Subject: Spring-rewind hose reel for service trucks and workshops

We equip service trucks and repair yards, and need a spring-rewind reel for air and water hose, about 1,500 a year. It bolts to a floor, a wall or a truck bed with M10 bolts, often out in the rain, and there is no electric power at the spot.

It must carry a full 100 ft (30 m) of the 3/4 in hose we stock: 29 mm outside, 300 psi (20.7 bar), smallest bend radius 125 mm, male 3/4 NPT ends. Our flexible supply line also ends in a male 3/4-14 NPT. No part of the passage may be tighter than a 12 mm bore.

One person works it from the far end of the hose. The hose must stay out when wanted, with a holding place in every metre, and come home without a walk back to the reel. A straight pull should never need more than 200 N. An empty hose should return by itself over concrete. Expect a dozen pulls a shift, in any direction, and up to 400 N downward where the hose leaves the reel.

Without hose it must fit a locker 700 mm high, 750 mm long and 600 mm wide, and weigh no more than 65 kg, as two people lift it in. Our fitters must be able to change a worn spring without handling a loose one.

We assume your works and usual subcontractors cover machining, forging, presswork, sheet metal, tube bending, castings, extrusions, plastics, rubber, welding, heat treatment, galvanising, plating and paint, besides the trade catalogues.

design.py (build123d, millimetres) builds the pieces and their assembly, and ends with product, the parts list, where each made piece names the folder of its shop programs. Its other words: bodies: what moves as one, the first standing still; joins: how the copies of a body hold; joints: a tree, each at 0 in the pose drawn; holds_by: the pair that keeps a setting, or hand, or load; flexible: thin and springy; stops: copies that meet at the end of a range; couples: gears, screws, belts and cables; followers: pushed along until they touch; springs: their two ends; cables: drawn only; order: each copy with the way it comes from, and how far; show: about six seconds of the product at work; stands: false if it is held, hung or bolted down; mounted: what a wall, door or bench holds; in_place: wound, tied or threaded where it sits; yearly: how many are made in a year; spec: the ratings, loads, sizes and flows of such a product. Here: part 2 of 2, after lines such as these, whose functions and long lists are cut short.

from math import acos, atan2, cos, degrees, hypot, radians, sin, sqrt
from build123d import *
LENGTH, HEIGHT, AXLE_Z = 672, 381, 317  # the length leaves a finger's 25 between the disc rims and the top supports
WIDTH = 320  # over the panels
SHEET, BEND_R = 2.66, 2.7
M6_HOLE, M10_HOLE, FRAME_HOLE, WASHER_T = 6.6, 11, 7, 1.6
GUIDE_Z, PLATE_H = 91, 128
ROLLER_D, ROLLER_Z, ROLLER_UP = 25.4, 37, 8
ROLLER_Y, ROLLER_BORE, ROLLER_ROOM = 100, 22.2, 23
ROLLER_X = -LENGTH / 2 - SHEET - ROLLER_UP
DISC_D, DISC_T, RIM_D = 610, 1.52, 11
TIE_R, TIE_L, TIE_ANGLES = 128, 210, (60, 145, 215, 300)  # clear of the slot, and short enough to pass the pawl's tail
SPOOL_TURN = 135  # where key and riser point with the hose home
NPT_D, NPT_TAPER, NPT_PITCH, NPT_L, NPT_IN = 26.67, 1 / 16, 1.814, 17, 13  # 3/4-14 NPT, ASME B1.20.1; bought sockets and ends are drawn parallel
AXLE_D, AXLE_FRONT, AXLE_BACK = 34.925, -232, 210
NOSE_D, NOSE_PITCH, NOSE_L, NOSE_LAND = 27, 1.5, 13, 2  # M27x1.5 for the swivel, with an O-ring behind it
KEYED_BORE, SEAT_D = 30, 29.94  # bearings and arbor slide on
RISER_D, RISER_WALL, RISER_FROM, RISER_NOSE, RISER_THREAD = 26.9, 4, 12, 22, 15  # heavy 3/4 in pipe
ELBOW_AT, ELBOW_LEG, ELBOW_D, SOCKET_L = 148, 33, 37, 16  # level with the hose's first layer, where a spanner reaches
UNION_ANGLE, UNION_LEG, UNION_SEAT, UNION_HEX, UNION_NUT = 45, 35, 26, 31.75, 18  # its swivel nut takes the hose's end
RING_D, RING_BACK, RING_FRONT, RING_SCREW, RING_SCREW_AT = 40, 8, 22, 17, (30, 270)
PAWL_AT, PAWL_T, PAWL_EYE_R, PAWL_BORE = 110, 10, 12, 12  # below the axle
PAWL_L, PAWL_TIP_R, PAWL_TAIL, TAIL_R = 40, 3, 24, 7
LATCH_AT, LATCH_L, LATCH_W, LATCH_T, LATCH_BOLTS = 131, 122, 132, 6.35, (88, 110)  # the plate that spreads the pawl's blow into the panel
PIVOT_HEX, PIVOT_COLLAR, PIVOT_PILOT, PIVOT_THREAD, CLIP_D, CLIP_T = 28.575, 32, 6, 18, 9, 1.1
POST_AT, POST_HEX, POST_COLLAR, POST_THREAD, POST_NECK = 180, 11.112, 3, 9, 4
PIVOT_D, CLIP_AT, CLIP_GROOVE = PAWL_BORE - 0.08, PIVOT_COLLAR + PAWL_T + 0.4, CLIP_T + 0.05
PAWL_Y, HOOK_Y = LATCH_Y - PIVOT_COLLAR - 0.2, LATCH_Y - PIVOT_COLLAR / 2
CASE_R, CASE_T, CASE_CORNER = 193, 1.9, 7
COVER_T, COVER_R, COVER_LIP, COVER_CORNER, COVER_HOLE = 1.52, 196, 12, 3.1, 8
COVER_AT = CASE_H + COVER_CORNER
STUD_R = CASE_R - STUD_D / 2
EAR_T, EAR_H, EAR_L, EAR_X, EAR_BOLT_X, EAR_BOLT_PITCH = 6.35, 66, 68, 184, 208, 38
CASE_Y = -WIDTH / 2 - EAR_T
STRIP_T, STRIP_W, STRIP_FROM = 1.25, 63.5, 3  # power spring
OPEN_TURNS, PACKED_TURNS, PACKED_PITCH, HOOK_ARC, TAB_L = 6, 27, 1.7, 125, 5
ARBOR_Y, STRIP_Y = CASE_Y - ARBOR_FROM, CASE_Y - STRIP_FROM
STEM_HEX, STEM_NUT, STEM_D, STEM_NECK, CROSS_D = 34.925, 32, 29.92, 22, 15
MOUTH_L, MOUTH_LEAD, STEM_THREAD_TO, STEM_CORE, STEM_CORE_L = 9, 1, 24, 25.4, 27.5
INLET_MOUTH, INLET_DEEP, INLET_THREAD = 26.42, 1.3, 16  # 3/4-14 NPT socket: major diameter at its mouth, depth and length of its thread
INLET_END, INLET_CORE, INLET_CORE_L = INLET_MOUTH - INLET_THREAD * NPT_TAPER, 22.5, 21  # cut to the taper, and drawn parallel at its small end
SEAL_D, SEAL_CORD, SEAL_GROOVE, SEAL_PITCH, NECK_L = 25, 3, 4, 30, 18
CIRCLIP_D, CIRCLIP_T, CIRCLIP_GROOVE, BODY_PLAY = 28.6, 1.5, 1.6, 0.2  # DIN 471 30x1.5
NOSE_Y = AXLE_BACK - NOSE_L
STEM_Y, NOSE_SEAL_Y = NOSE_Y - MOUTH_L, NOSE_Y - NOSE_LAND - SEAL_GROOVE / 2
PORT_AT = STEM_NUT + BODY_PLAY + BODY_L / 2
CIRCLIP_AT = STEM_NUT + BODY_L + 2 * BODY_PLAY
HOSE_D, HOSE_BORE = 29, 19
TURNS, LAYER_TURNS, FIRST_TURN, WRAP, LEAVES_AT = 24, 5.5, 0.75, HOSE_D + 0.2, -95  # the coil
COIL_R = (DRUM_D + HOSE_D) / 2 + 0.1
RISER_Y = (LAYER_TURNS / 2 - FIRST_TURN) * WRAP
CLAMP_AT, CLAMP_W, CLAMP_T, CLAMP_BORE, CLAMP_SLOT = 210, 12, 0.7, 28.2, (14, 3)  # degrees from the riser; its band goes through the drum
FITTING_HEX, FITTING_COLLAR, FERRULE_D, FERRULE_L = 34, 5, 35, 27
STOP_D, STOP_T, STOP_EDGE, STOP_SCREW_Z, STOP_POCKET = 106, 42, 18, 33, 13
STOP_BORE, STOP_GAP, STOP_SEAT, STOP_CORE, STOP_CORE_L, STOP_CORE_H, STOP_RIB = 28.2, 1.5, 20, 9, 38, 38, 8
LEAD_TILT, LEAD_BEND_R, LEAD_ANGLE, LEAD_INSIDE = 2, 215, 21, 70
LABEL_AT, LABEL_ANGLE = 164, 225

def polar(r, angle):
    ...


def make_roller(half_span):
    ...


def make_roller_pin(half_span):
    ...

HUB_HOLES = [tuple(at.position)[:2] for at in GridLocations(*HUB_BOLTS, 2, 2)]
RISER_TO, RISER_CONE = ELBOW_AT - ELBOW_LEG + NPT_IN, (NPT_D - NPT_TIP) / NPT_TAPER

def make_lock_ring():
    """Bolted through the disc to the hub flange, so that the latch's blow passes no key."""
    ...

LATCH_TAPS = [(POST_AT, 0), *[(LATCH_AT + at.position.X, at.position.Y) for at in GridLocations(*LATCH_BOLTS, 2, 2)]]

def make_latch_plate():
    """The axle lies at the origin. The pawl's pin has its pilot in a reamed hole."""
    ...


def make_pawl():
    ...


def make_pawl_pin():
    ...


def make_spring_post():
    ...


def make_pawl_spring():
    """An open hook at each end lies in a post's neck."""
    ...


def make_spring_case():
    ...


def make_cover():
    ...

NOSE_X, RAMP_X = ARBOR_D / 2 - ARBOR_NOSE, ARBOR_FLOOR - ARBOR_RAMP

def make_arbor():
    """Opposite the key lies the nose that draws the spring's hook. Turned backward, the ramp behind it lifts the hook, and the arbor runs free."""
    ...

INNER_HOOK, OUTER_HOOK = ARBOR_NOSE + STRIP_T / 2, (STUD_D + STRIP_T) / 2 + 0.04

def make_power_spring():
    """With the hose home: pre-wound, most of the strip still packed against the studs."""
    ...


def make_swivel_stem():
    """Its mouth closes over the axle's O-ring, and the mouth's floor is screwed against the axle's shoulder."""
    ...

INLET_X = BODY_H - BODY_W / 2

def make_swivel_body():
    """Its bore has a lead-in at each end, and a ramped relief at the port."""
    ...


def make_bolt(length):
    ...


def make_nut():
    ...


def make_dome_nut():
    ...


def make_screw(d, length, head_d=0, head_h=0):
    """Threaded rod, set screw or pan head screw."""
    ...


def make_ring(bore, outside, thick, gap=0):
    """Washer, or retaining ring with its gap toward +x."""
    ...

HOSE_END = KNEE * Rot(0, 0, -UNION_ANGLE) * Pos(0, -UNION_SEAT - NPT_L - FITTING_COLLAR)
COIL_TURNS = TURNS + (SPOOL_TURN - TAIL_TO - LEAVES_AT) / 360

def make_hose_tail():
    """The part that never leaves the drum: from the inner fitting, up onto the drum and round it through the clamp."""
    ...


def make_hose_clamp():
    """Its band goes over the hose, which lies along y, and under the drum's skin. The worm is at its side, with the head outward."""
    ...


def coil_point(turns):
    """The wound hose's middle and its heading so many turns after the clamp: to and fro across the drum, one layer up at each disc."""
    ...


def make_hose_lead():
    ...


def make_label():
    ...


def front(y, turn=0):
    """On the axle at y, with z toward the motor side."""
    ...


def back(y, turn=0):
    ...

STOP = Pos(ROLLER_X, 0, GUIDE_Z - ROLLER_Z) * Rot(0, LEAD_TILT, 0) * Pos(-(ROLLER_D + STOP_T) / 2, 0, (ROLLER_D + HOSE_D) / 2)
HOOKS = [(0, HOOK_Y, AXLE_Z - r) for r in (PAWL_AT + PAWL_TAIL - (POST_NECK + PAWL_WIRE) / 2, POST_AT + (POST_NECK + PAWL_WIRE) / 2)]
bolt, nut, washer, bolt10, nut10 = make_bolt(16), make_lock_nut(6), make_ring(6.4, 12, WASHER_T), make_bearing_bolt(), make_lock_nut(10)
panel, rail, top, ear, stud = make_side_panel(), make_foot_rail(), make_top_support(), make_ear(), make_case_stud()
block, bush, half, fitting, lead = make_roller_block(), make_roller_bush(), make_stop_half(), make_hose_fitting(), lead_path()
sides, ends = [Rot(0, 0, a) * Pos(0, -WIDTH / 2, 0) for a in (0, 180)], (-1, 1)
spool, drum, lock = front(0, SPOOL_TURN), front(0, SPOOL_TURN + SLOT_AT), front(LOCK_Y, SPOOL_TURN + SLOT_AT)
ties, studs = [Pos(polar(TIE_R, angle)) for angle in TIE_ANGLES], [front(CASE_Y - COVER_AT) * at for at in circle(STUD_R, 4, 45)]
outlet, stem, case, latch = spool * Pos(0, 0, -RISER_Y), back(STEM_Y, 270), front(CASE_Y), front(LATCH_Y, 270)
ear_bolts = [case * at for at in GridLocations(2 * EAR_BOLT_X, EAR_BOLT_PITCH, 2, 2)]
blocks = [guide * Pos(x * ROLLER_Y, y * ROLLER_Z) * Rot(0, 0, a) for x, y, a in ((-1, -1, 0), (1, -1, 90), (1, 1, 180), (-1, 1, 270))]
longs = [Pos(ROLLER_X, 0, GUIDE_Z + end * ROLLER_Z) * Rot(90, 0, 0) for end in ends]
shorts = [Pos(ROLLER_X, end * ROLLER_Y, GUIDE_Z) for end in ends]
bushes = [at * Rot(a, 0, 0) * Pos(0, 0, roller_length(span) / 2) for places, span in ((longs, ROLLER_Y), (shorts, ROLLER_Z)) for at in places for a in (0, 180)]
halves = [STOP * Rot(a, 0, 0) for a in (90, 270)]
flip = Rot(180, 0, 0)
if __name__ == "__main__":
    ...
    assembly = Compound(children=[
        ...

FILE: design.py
        front(ARBOR_Y, SPOOL_TURN) * make_arbor(),  # Arbor-1
        lock * make_lock_ring(),  # Lock ring-1
        *[lock * Pos(at) * flip * make_bolt(30) for at in HUB_HOLES],  # Ring bolt
        latch * Pos(0, 0, -LATCH_T) * make_latch_plate(),  # Latch plate-1
        *[back(WIDTH / 2, 270) * Pos(at) * make_bolt(10) for at in LATCH_TAPS[1:]],  # Latch bolt
        latch * Pos(PAWL_AT, 0) * make_pawl_pin(),  # Pawl pin-1
        back(WIDTH / 2, 270) * Pos(PAWL_AT, 0) * nut10,  # Pawl nut-1

        front(PAWL_Y, 270) * Pos(PAWL_AT, 0) * make_pawl(),  # Pawl-1
        latch * Pos(PAWL_AT, 0, CLIP_AT) * make_ring(CLIP_D, 18.5, CLIP_T, 7.6),  # Pawl clip-1
        *[at * make_spring_post() for at in (back(PAWL_Y, 270) * Pos(PAWL_AT + PAWL_TAIL, 0), latch * Pos(POST_AT, 0))],  # Spring post
        Pos(HOOKS[0]) * flip * make_pawl_spring(),  # Pawl spring-1
        case * Pos(0, 0, CASE_T) * make_spring_case(),  # Spring case-1
        *[front(-WIDTH / 2, a) * ear for a in (0, 180)],  # Ear
        *[at * flip * stud for at in studs],  # Case stud
        front(STRIP_Y, SPOOL_TURN + 180) * make_power_spring(),  # Power spring-1
        back(CASE_Y - COVER_AT) * make_cover(),  # Cover-1
        *[at * Pos(0, 0, COVER_T) * washer for at in studs],  # Cover washer
        *[at * Pos(0, 0, COVER_T + WASHER_T) * make_dome_nut() for at in studs],  # Dome nut
        front(CASE_Y - COVER_AT - COVER_T, LABEL_ANGLE) * Pos(LABEL_AT, 0) * make_label(),  # Label-1
        *[at * washer for at in ear_bolts],  # Ear washer
        *[at * Pos(0, 0, WASHER_T) * make_bolt(20) for at in ear_bolts],  # Ear bolt
        *[at * Pos(0, 0, -EAR_T - SHEET) * flip * nut for at in ear_bolts],  # Ear nut
        stem * make_swivel_stem(),  # Swivel stem-1
        *[back(y) * Torus((SEAL_D + SEAL_CORD) / 2, SEAL_CORD / 2) for y in (*[STEM_Y + PORT_AT + end * SEAL_PITCH / 2 for end in ends], NOSE_SEAL_Y)],  # O-ring
        back(STEM_Y + PORT_AT, 270) * make_swivel_body(),  # Swivel body-1
        stem * Pos(0, 0, CIRCLIP_AT) * make_ring(CIRCLIP_D, 36, CIRCLIP_T, 4),  # Circlip-1
        *[at * block for at in blocks],  # Roller block
        *[at * Pos(0, 0, -SHEET) * flip * bolt for at in blocks],  # Block bolt
        *[at * make_roller_pin(ROLLER_Y) for at in longs],  # Long pin
        *[at * make_roller_pin(ROLLER_Z) for at in shorts],  # Short pin
        *[at * make_roller(ROLLER_Y) for at in longs],  # Long roller
        *[at * make_roller(ROLLER_Z) for at in shorts],  # Short roller
        *[at * bush for at in bushes],  # Roller bush
        STOP * make_hose_lead(),  # Hose lead-1
        outlet * make_hose_tail(),  # Hose tail-1
        outlet * Rot(0, 0, -CLAMP_AT) * Pos(COIL_R, 0) * make_hose_clamp(),  # Hose clamp-1
        outlet * HOSE_END * Rot(-90, 0, 0) * fitting,  # Inner hose end-1
        STOP * Pos(lead @ 1) * Rot(0, LEAD_ANGLE - 90, 0) * fitting,  # Outer hose end-1
        *[at * half for at in halves],  # Stop half
        *[at * Pos(0, STOP_SCREW_Z, STOP_SEAT) * washer for at in halves],  # Stop washer
        *[at * Pos(0, STOP_SCREW_Z, STOP_SEAT + WASHER_T) * make_screw(6, 50, 12, 4.6) for at in halves],  # Stop screw
        *[at * Pos(0, -STOP_SCREW_Z, STOP_SEAT) * Rot(0, 0, 30) * make_nut() for at in halves],  # Stop nut
    ])


def copies(name, *numbers):
    return [f"{name}-{n}" for n in numbers]


def upto(name, count):
    return copies(name, *range(1, count + 1))


def made(name, material, finish, **more):
    return {name: {"folder": name.lower().replace(" ", "_"), "material": material, "finish": finish, **more}}


def thread(d, pitch, male, start, end):
    return {"male": male, "d": d, "pitch": pitch, "from": start, "to": end}


def npt(male, start, end):
    return thread(NPT_D, NPT_PITCH, male, start, end)


def put(names, way, travel=60):
    return {"put": names if isinstance(names, list) else [names], "from": list(way), "travel": travel}


def one_by_one(name, ways, travel=40, first=1):
    return [put(f"{name}-{k}", way, travel) for k, way in enumerate(ways, first)]


def radial(angle):
    x, z = polar(1, angle)
    return x, 0, z


BLUE, ZINC, STEEL, DRAWING = "#0b46b4 paint", "zinc steel", "mild steel S235", "steel DC01"
SCREW_STEEL, STAINLESS = "free-cutting steel 11SMnPb30", ("stainless steel 304", "stainless steel")
LEFT, RIGHT, FRONT, BACK, UP, DOWN = (-1, 0, 0), (1, 0, 0), (0, -1, 0), (0, 1, 0), (0, 0, 1), (0, 0, -1)
FRAME_ENDS = [LEFT] * 2 + [RIGHT] * 6 + [LEFT] * 4
HOSE = {"bought": "air and water hose 3/4 in, 300 psi, least bend radius 125, 32 m", "material": "rubber NBR", "finish": "#d4574c rubber"}
FITTING = {"bought": "male hose end 3/4 NPT with crimp ferrule", "material": "brass", "finish": "brass"}
BEARING = {"bought": "flange bearing SBPF206", "material": "steel", "finish": ZINC}
BAR = 20.7
SPRING_Y = STRIP_Y - STRIP_W / 2

AXIS = {"at": [0, 0, AXLE_Z], "axis": BACK}
ROLLERS = {"lower roller": ("Long roller-1", 0, -1), "upper roller": ("Long roller-2", 0, 1), "front roller": ("Short roller-1", -1, 0), "back roller": ("Short roller-2", 1, 0)}


def on_spool(point):
    return (front(0, SPOOL_TURN) * Pos(point)).position


def roller_steps(k, roller, ways):
    return {"group": roller, "steps": [{"put": [roller]}, *one_by_one("Roller bush", ways, 20, 2 * k - 1)]}


def panel_steps(k, outward):
    """The set screws stay backed off until the frame is bolted"""
    fixings = range(3 * k - 2, 3 * k + 1)
    return [{"put": [f"Side panel-{k}"]}, put(f"Foot rail-{k}", outward), put([f"Bearing housing-{k}", f"Bearing ring-{k}"], BACK),
            *one_by_one("Bearing set screw", [radial(-a) for a in RING_SCREW_AT], 12, 2 * k - 1),
            put(copies("Bearing bolt", *fixings), FRONT), put(copies("Bearing nut", *fixings), BACK)]


def guide_side(k, low, high):
    return {"group": f"guide side {k}", "steps": [{"put": [f"Roller block-{low}"]}, put(f"Short pin-{k}", UP), put(f"@Short roller-{k}", UP, 70), put(f"Roller block-{high}", UP)]}


COIL = [coil_point(COIL_TURNS * k / 200) for k in range(201)]
PER_DEGREE = radians(sum(hypot(x, y) for (x, y, _), _ in COIL) / len(COIL))
OUT = list(Rot(0, LEAD_TILT, 0).x_axis.direction * -1)

product = {
    "name": "Spring-rewind hose reel",
    "yearly": 1500,
    "pieces": {
        **made("Side panel", STEEL, BLUE), **made("Foot rail", STEEL, BLUE), **made("Top support", STEEL, BLUE),
        **made("Bottom support", STEEL, BLUE), **made("Guide plate", STEEL, BLUE), **made("Ear", STEEL, BLUE),
        **made("Disc", DRAWING, BLUE), **made("Drum", DRAWING, BLUE), **made("Spring case", DRAWING, BLUE), **made("Cover", DRAWING, BLUE),
        **made("Case stud", STEEL, BLUE),
        **made("Axle", STEEL, ZINC, threads=[thread(NOSE_D, NOSE_PITCH, True, [0, 0, -AXLE_BACK], [0, 0, -NOSE_Y])]),

        **made("Riser", STEEL, ZINC, threads=[npt(True, [0, 0, RISER_TO], [0, 0, RISER_TO - RISER_THREAD])]),
        **made("Hub flange", STEEL, ZINC), **made("Lock ring", "cast iron", ZINC),
        **made("Latch plate", STEEL, ZINC, threads=[thread(6, 1, False, [*at, 0], [*at, LATCH_T]) for at in LATCH_TAPS]),
        **made("Pawl", "phosphor bronze", "bronze", threads=[thread(6, 1, False, [PAWL_TAIL, 0, 0], [PAWL_TAIL, 0, PAWL_T])]),
        **made("Pawl pin", SCREW_STEEL, ZINC, threads=[thread(10, 1.5, True, [0, 0, -PIVOT_PILOT], [0, 0, -PIVOT_PILOT - PIVOT_THREAD])]),
        **made("Spring post", SCREW_STEEL, ZINC, threads=[thread(6, 1, True, [0, 0, 0], [0, 0, -POST_THREAD])]),
        **made("Pawl spring", *STAINLESS), **made("Arbor", SCREW_STEEL, ZINC),
        **made("Swivel stem", "stainless steel 303", "stainless steel", threads=[thread(NOSE_D, NOSE_PITCH, False, [0, 0, MOUTH_L], [0, 0, STEM_THREAD_TO])]),
        **made("Swivel body", "brass C360", "brass", threads=[thread(INLET_END, NPT_PITCH, False, [INLET_X, 0, 0], [INLET_X - INLET_THREAD, 0, 0])]),
        **made("Roller block", "aluminium A380", "aluminium"), **made("Roller bush", "acetal (POM)", "white plastic"),
        **made("Long roller", *STAINLESS), **made("Short roller", *STAINLESS), **made("Long pin", *STAINLESS), **made("Short pin", *STAINLESS),
        **made("Stop half", "rubber EPDM", "black rubber"),
        **{name: {"bought": "ISO4017 M6x16"} for name in ("Frame bolt", "Block bolt")},
        **{name: {"bought": "ISO4017 M6x10"} for name in ("Hub bolt", "Latch bolt")},
        **{name: {"bought": "ISO7040 M6"} for name in ("Frame nut", "Tie nut", "Ear nut")},
        **{name: {"bought": "ISO7040 M10"} for name in ("Bearing nut", "Pawl nut")},
        **{name: {"bought": "ISO7089 M6"} for name in ("Frame washer", "Ear washer", "Cover washer", "Stop washer")},
        "Bearing bolt": {"bought": "ISO7380 M10x25", "finish": ZINC}, "Ear bolt": {"bought": "ISO4017 M6x20"}, "Ring bolt": {"bought": "ISO4017 M6x30"},
        "Dome nut": {"bought": "DIN1587 M6"}, "Tie rod": {"bought": f"ROD M6x{TIE_L}"}, "Stop screw": {"bought": "ISO7045 M6x50"}, "Stop nut": {"bought": "ISO4032 M6"},
        "Bearing set screw": {"bought": "ISO4026 M6x6"}, "Pawl clip": {"bought": "DIN6799 9"},
        "O-ring": {"bought": "ORING 25x3", "material": "rubber NBR"},
        "Circlip": {"bought": "retaining clip DIN 471 30x1.5", "material": "stainless spring steel 301", "finish": "stainless steel", "flexible": True},
        "Key": {"bought": "parallel key DIN 6885-3 A 8x5x25", "material": "steel", "finish": "steel"},
        "Bearing housing": BEARING,
        "Bearing ring": {**BEARING, "threads": [thread(6, 1, False, [*polar(RING_D / 2, a), RING_SCREW], [*polar(KEYED_BORE / 2, a), RING_SCREW]) for a in RING_SCREW_AT]},
        "Elbow": {"bought": "elbow 3/4 NPT, malleable iron", "material": "cast iron", "finish": ZINC,
                  "threads": [npt(False, [-ELBOW_LEG, 0, 0], [SOCKET_L - ELBOW_LEG, 0, 0]), npt(False, [0, -ELBOW_LEG, 0], [0, SOCKET_L - ELBOW_LEG, 0])]},
        "Union": {"bought": "45 degree swivel adapter, 3/4 NPT male to 3/4 NPSM female", "material": "steel", "finish": ZINC,
                  "threads": [npt(True, [0, UNION_LEG, 0], [0, UNION_LEG - NPT_L, 0]), npt(False, *[[*polar(UNION_SEAT + out, -90 - UNION_ANGLE), 0] for out in (NPT_IN, 0)])]},
        "Power spring": {"bought": "spiral power spring, greased, strip 1.25 x 63.5 x 30000, 13.5 to 24 N m", "material": "spring steel", "finish": "blackened steel"},
        "Hose lead": HOSE, "Hose tail": HOSE,
        "Hose clamp": {"bought": "worm-drive hose clip DIN 3017 25-40, band 12", "material": "stainless steel 304", "finish": "stainless steel", "flexible": True},
        "Outer hose end": FITTING,  # its 3/4 NPT thread goes into the user's tool
        "Inner hose end": {**FITTING, "threads": [npt(True, [0, 0, FITTING_COLLAR], [0, 0, FITTING_COLLAR + NPT_L])]},
        "Label": {"bought": "self-adhesive label 23 x 19", "material": "PVC", "finish": "#f0e614 plastic"},
    },
    "bodies": {
        "frame": ["Side panel-1"],  # also the swivel body, which only the user's supply hose keeps from turning
        "spool": ["Axle-1", "Riser-1", "Elbow-1", "Union-1", "Drum-1", "Lock ring-1", "Key-1", "Arbor-1", "Swivel stem-1", "Circlip-1", "Inner hose end-1", "Hose tail-1", "Hose clamp-1",
                  *[copy for name in ("Hub flange", "Disc", "Bearing ring") for copy in upto(name, 2)], *upto("O-ring", 3),
                  *[copy for name in ("Bearing set screw", "Hub bolt", "Ring bolt", "Tie rod") for copy in upto(name, 4)], *upto("Tie nut", 8)],
        "pawl": ["Pawl-1", "Spring post-1"],
        "hose end": ["Hose lead-1", "Outer hose end-1", *[copy for name in ("Stop half", "Stop washer", "Stop screw", "Stop nut") for copy in upto(name, 2)]],
        **{name: [roller, *copies("Roller bush", 2 * k + 1, 2 * k + 2)] for k, (name, (roller, _, _)) in enumerate(ROLLERS.items())},
    },
    # Screws in tapped holes, dome nuts, the spring posts and the swivel stem take thread lock; taper pipe threads take sealant.
    "joins": [
        *[[f"Foot rail-{k}", f"Side panel-{k}", "weld"] for k in (1, 2)],  # spot welds
        *[[copy, "Axle-1", "weld"] for copy in ("Riser-1", *upto("Hub flange", 2))],  # MIG, all round, in a fixture whose pins set the flanges' holes to the riser
        *[[copy, "Spring case-1", "weld"] for copy in (*upto("Ear", 2), *upto("Case stud", 4))],  # MIG fillets: leg 2, 25 long on three edges of each ear, and one on the side of each stud that the spring's hook leaves free
        ["Outer hose end-1", "Hose lead-1", "crimp"], ["Label-1", "Cover-1", "glue"], ["Stop half-1", "Hose lead-1", "clamp"],
        ["Inner hose end-1", "Hose tail-1", "crimp"], ["Hose clamp-1", "Hose tail-1", "clamp"],
    ],
    "joints": [
        {"name": "spool", "type": "hinge", "on": "frame", "moves": "spool", **AXIS, "range": [0, 360 * TURNS], "holds_by": ["Pawl-1", "Lock ring-1"]},
        {"name": "pull", "type": "slide", "on": "frame", "moves": "hose end", "at": list(STOP.position), "axis": OUT, "range": [0, 360 * TURNS * PER_DEGREE]},
        {"name": "pawl", "type": "hinge", "on": "frame", "moves": "pawl", "at": [0, PAWL_Y, AXLE_Z - PAWL_AT], "axis": FRONT, "range": [-55, 55]},
        *[{"name": name, "type": "hinge", "on": "frame", "moves": name, "at": [ROLLER_X, y * ROLLER_Y, GUIDE_Z + z * ROLLER_Z], "axis": BACK if z else UP} for name, (_, y, z) in ROLLERS.items()],
    ],
    "stops": [{"joint": "pull", "at": 0, "between": ["Stop half-1", "Long roller-1"]}],
    # The coil's radius falls from 265 to 148 as its five layers pay out; the ratio is their mean
    "couples": [{"follows": "pull", "drive": "spool", "ratio": PER_DEGREE, "cable": True}],
    # The spring pulls the pawl to 0 from both sides: it clicks and latches at plus angles, stands at 0 in a gap,
    # and trails at minus angles while the spool rewinds. A follower is pushed one way only
    "followers": [{"joint": "pawl", "between": ["Pawl-1", "Lock ring-1"], "toward": -1}],
    "springs": [
        {"copy": "Pawl spring-1", "from": ["pawl", HOOKS[0]], "to": ["frame", HOOKS[1]]},
        {"copy": "Power spring-1", "from": ["spool", on_spool((TAB_L - NOSE_X, INNER_HOOK, -SPRING_Y))], "to": ["frame", on_spool((-STUD_R, -OUTER_HOOK, -SPRING_Y))]},
    ],
    # The hose is one length, crimped into both ends. Its ends are the pieces Hose lead and Hose tail, and the rest is this cable
    "cables": [
        {"d": HOSE_D, "material": HOSE["material"], "finish": HOSE["finish"], "through": [
            *[["frame" if k == len(COIL) else "spool", on_spool(point), on_spool(way) - on_spool((0, 0, 0))] for k, (point, way) in enumerate(COIL, 1)],
            *[[body, list((STOP * Pos(LEAD_INSIDE + ahead, 0, 0)).position), OUT] for body, ahead in (("frame", 20), ("hose end", 0))]]},
    ],
    "order": [
        {"group": "axle", "steps": [{"put": ["Axle-1"]}, put("Riser-1", radial(SPOOL_TURN)), put("Hub flange-1", FRONT, 160), put("Hub flange-2", BACK, 130)]},
        {"group": "spool", "steps": [
            {"put": ["@axle"]}, put("Elbow-1", radial(SPOOL_TURN)), put("Union-1", radial(SPOOL_TURN - 90)),
            put("Disc-2", BACK, 130), put("Lock ring-1", BACK, 120), put(upto("Ring bolt", 4), BACK), put("Drum-1", FRONT, 340), put(upto("Tie rod", 4), FRONT, 230),
            put("Disc-1", FRONT, 160), put(upto("Hub bolt", 4), FRONT), put(upto("Tie nut", 4), FRONT), put(copies("Tie nut", 5, 6, 7, 8), BACK)]},
        {"group": "motor panel", "steps": panel_steps(1, FRONT)},
        {"group": "pawl", "steps": [{"put": ["Pawl-1"]}, put("Spring post-1", BACK)]},
        {"group": "latch panel", "steps": [
            *panel_steps(2, BACK), put("Latch plate-1", FRONT), put(["Pawl pin-1", "Spring post-2"], FRONT), put([*upto("Latch bolt", 4), "Pawl nut-1"], BACK),
            put("@pawl", FRONT), put("Pawl clip-1", UP, 20), put("Pawl spring-1", FRONT)]},  # the spring is stretched to hook it on
        *[roller_steps(k, roller, (FRONT, BACK) if z else (UP, DOWN)) for k, (roller, _, z) in enumerate(ROLLERS.values(), 1)],
        guide_side(1, 2, 3), guide_side(2, 1, 4),
        {"group": "rollers", "steps": [{"put": ["@guide side 1"]}, put(upto("Long pin", 2), BACK), put("@Long roller-1", BACK, 200), put("@Long roller-2", BACK, 200), put("@guide side 2", BACK)]},
        {"group": "guide", "steps": [{"put": ["Guide plate-1"]}, put("@rollers", LEFT), put(upto("Block bolt", 4), RIGHT)]},
        # The spring is pressed out of its keeper band into the case, which lies flat. The cartridge is closed before it is lifted, and is changed as one.
        {"group": "case", "steps": [{"put": ["Spring case-1"]}, put(upto("Ear", 2), BACK), put(upto("Case stud", 4), FRONT, 80)]},
        {"group": "cartridge", "steps": [
            {"put": ["@case"]}, put("Power spring-1", FRONT, 90), put("Arbor-1", FRONT, 90),
            put("Cover-1", FRONT), put(upto("Cover washer", 4), FRONT), put(upto("Dome nut", 4), FRONT), put("Label-1", FRONT)]},
        {"group": "swivel", "steps": [{"put": ["Swivel stem-1"]}, *one_by_one("O-ring", [BACK] * 2, 60), put("Swivel body-1", BACK), put("Circlip-1", BACK, 20)]},
        {"group": "hose end", "steps": [{"put": ["Hose lead-1"]}, put("Outer hose end-1", radial(180 - LEAD_ANGLE - LEAD_TILT))]},
        {"put": ["@motor panel"]}, put("@spool", BACK, 140), put("Bottom support-1", BACK, 330), put("@latch panel", BACK, 100),
        put(upto("Top support", 2), UP), put("@guide", LEFT),
        *one_by_one("Frame washer", FRAME_ENDS), *one_by_one("Frame bolt", FRAME_ENDS), *one_by_one("Frame nut", [(-x, 0, 0) for x, _, _ in FRAME_ENDS], 25),
        put("O-ring-3", BACK), put("@swivel", BACK),
        # The union's nut is screwed onto the hose, which is clamped to the drum, wound on and tied. With the cartridge on, five turns of the spool
        # pre-wind the spring. Then the hose goes out through the guide, and the stop is clamped on. Here the hose's parts go in apart
        {"put": ["Inner hose end-1"], "path": [[100 * c for c in radial(SPOOL_TURN - 90 - UNION_ANGLE)], [0, 0, DISC_D / 2]]},
        {"put": ["Hose tail-1"], "in_place": "wound"}, {"put": ["Hose clamp-1"], "in_place": "threaded"},
        put("Key-1", radial(SPOOL_TURN)), put("@cartridge", FRONT, 90),
        put(upto("Ear washer", 4), FRONT, 90), put(upto("Ear bolt", 4), FRONT, 100), put(upto("Ear nut", 4), BACK, 20),
        put("@hose end", LEFT, 120), put("Stop half-1", FRONT, 40), put("Stop half-2", BACK, 40),
        *one_by_one("Stop nut", (FRONT, BACK)), *one_by_one("Stop washer", (FRONT, BACK)), *one_by_one("Stop screw", (FRONT, BACK), 70),
    ],
    "show": [{"move": {"spool": 118}, "seconds": 1.6}, {"move": {"spool": 110}, "seconds": 0.8}, {"move": {"spool": 190}, "seconds": 1.4}, {"move": {"spool": 0}, "seconds": 2.2}],
    "stands": False, "mounted": upto("Foot rail", 2),
    "spec": {
        "size": [None, 508, 622], "grams": 60500,
        "mates": [[copy, "3/4 NPT"] for copy in ("Swivel body-1", "Elbow-1")],
        # The passage goes on from the union through the wound hose
        "flows": [{"of": "air", "bar": BAR, "bore": CROSS_D, "in": [0, STEM_Y + PORT_AT, AXLE_Z - INLET_X + 3], "out": on_spool((Pos(0, 0, -RISER_Y) * HOSE_END).position)}],
        "loads": [{"joint": "spool", "newton_metres": 24}, {"in": "Swivel body-1", "bar": BAR}, {"on": "Long roller-1", "newtons": 400, "way": DOWN}],
    },
}
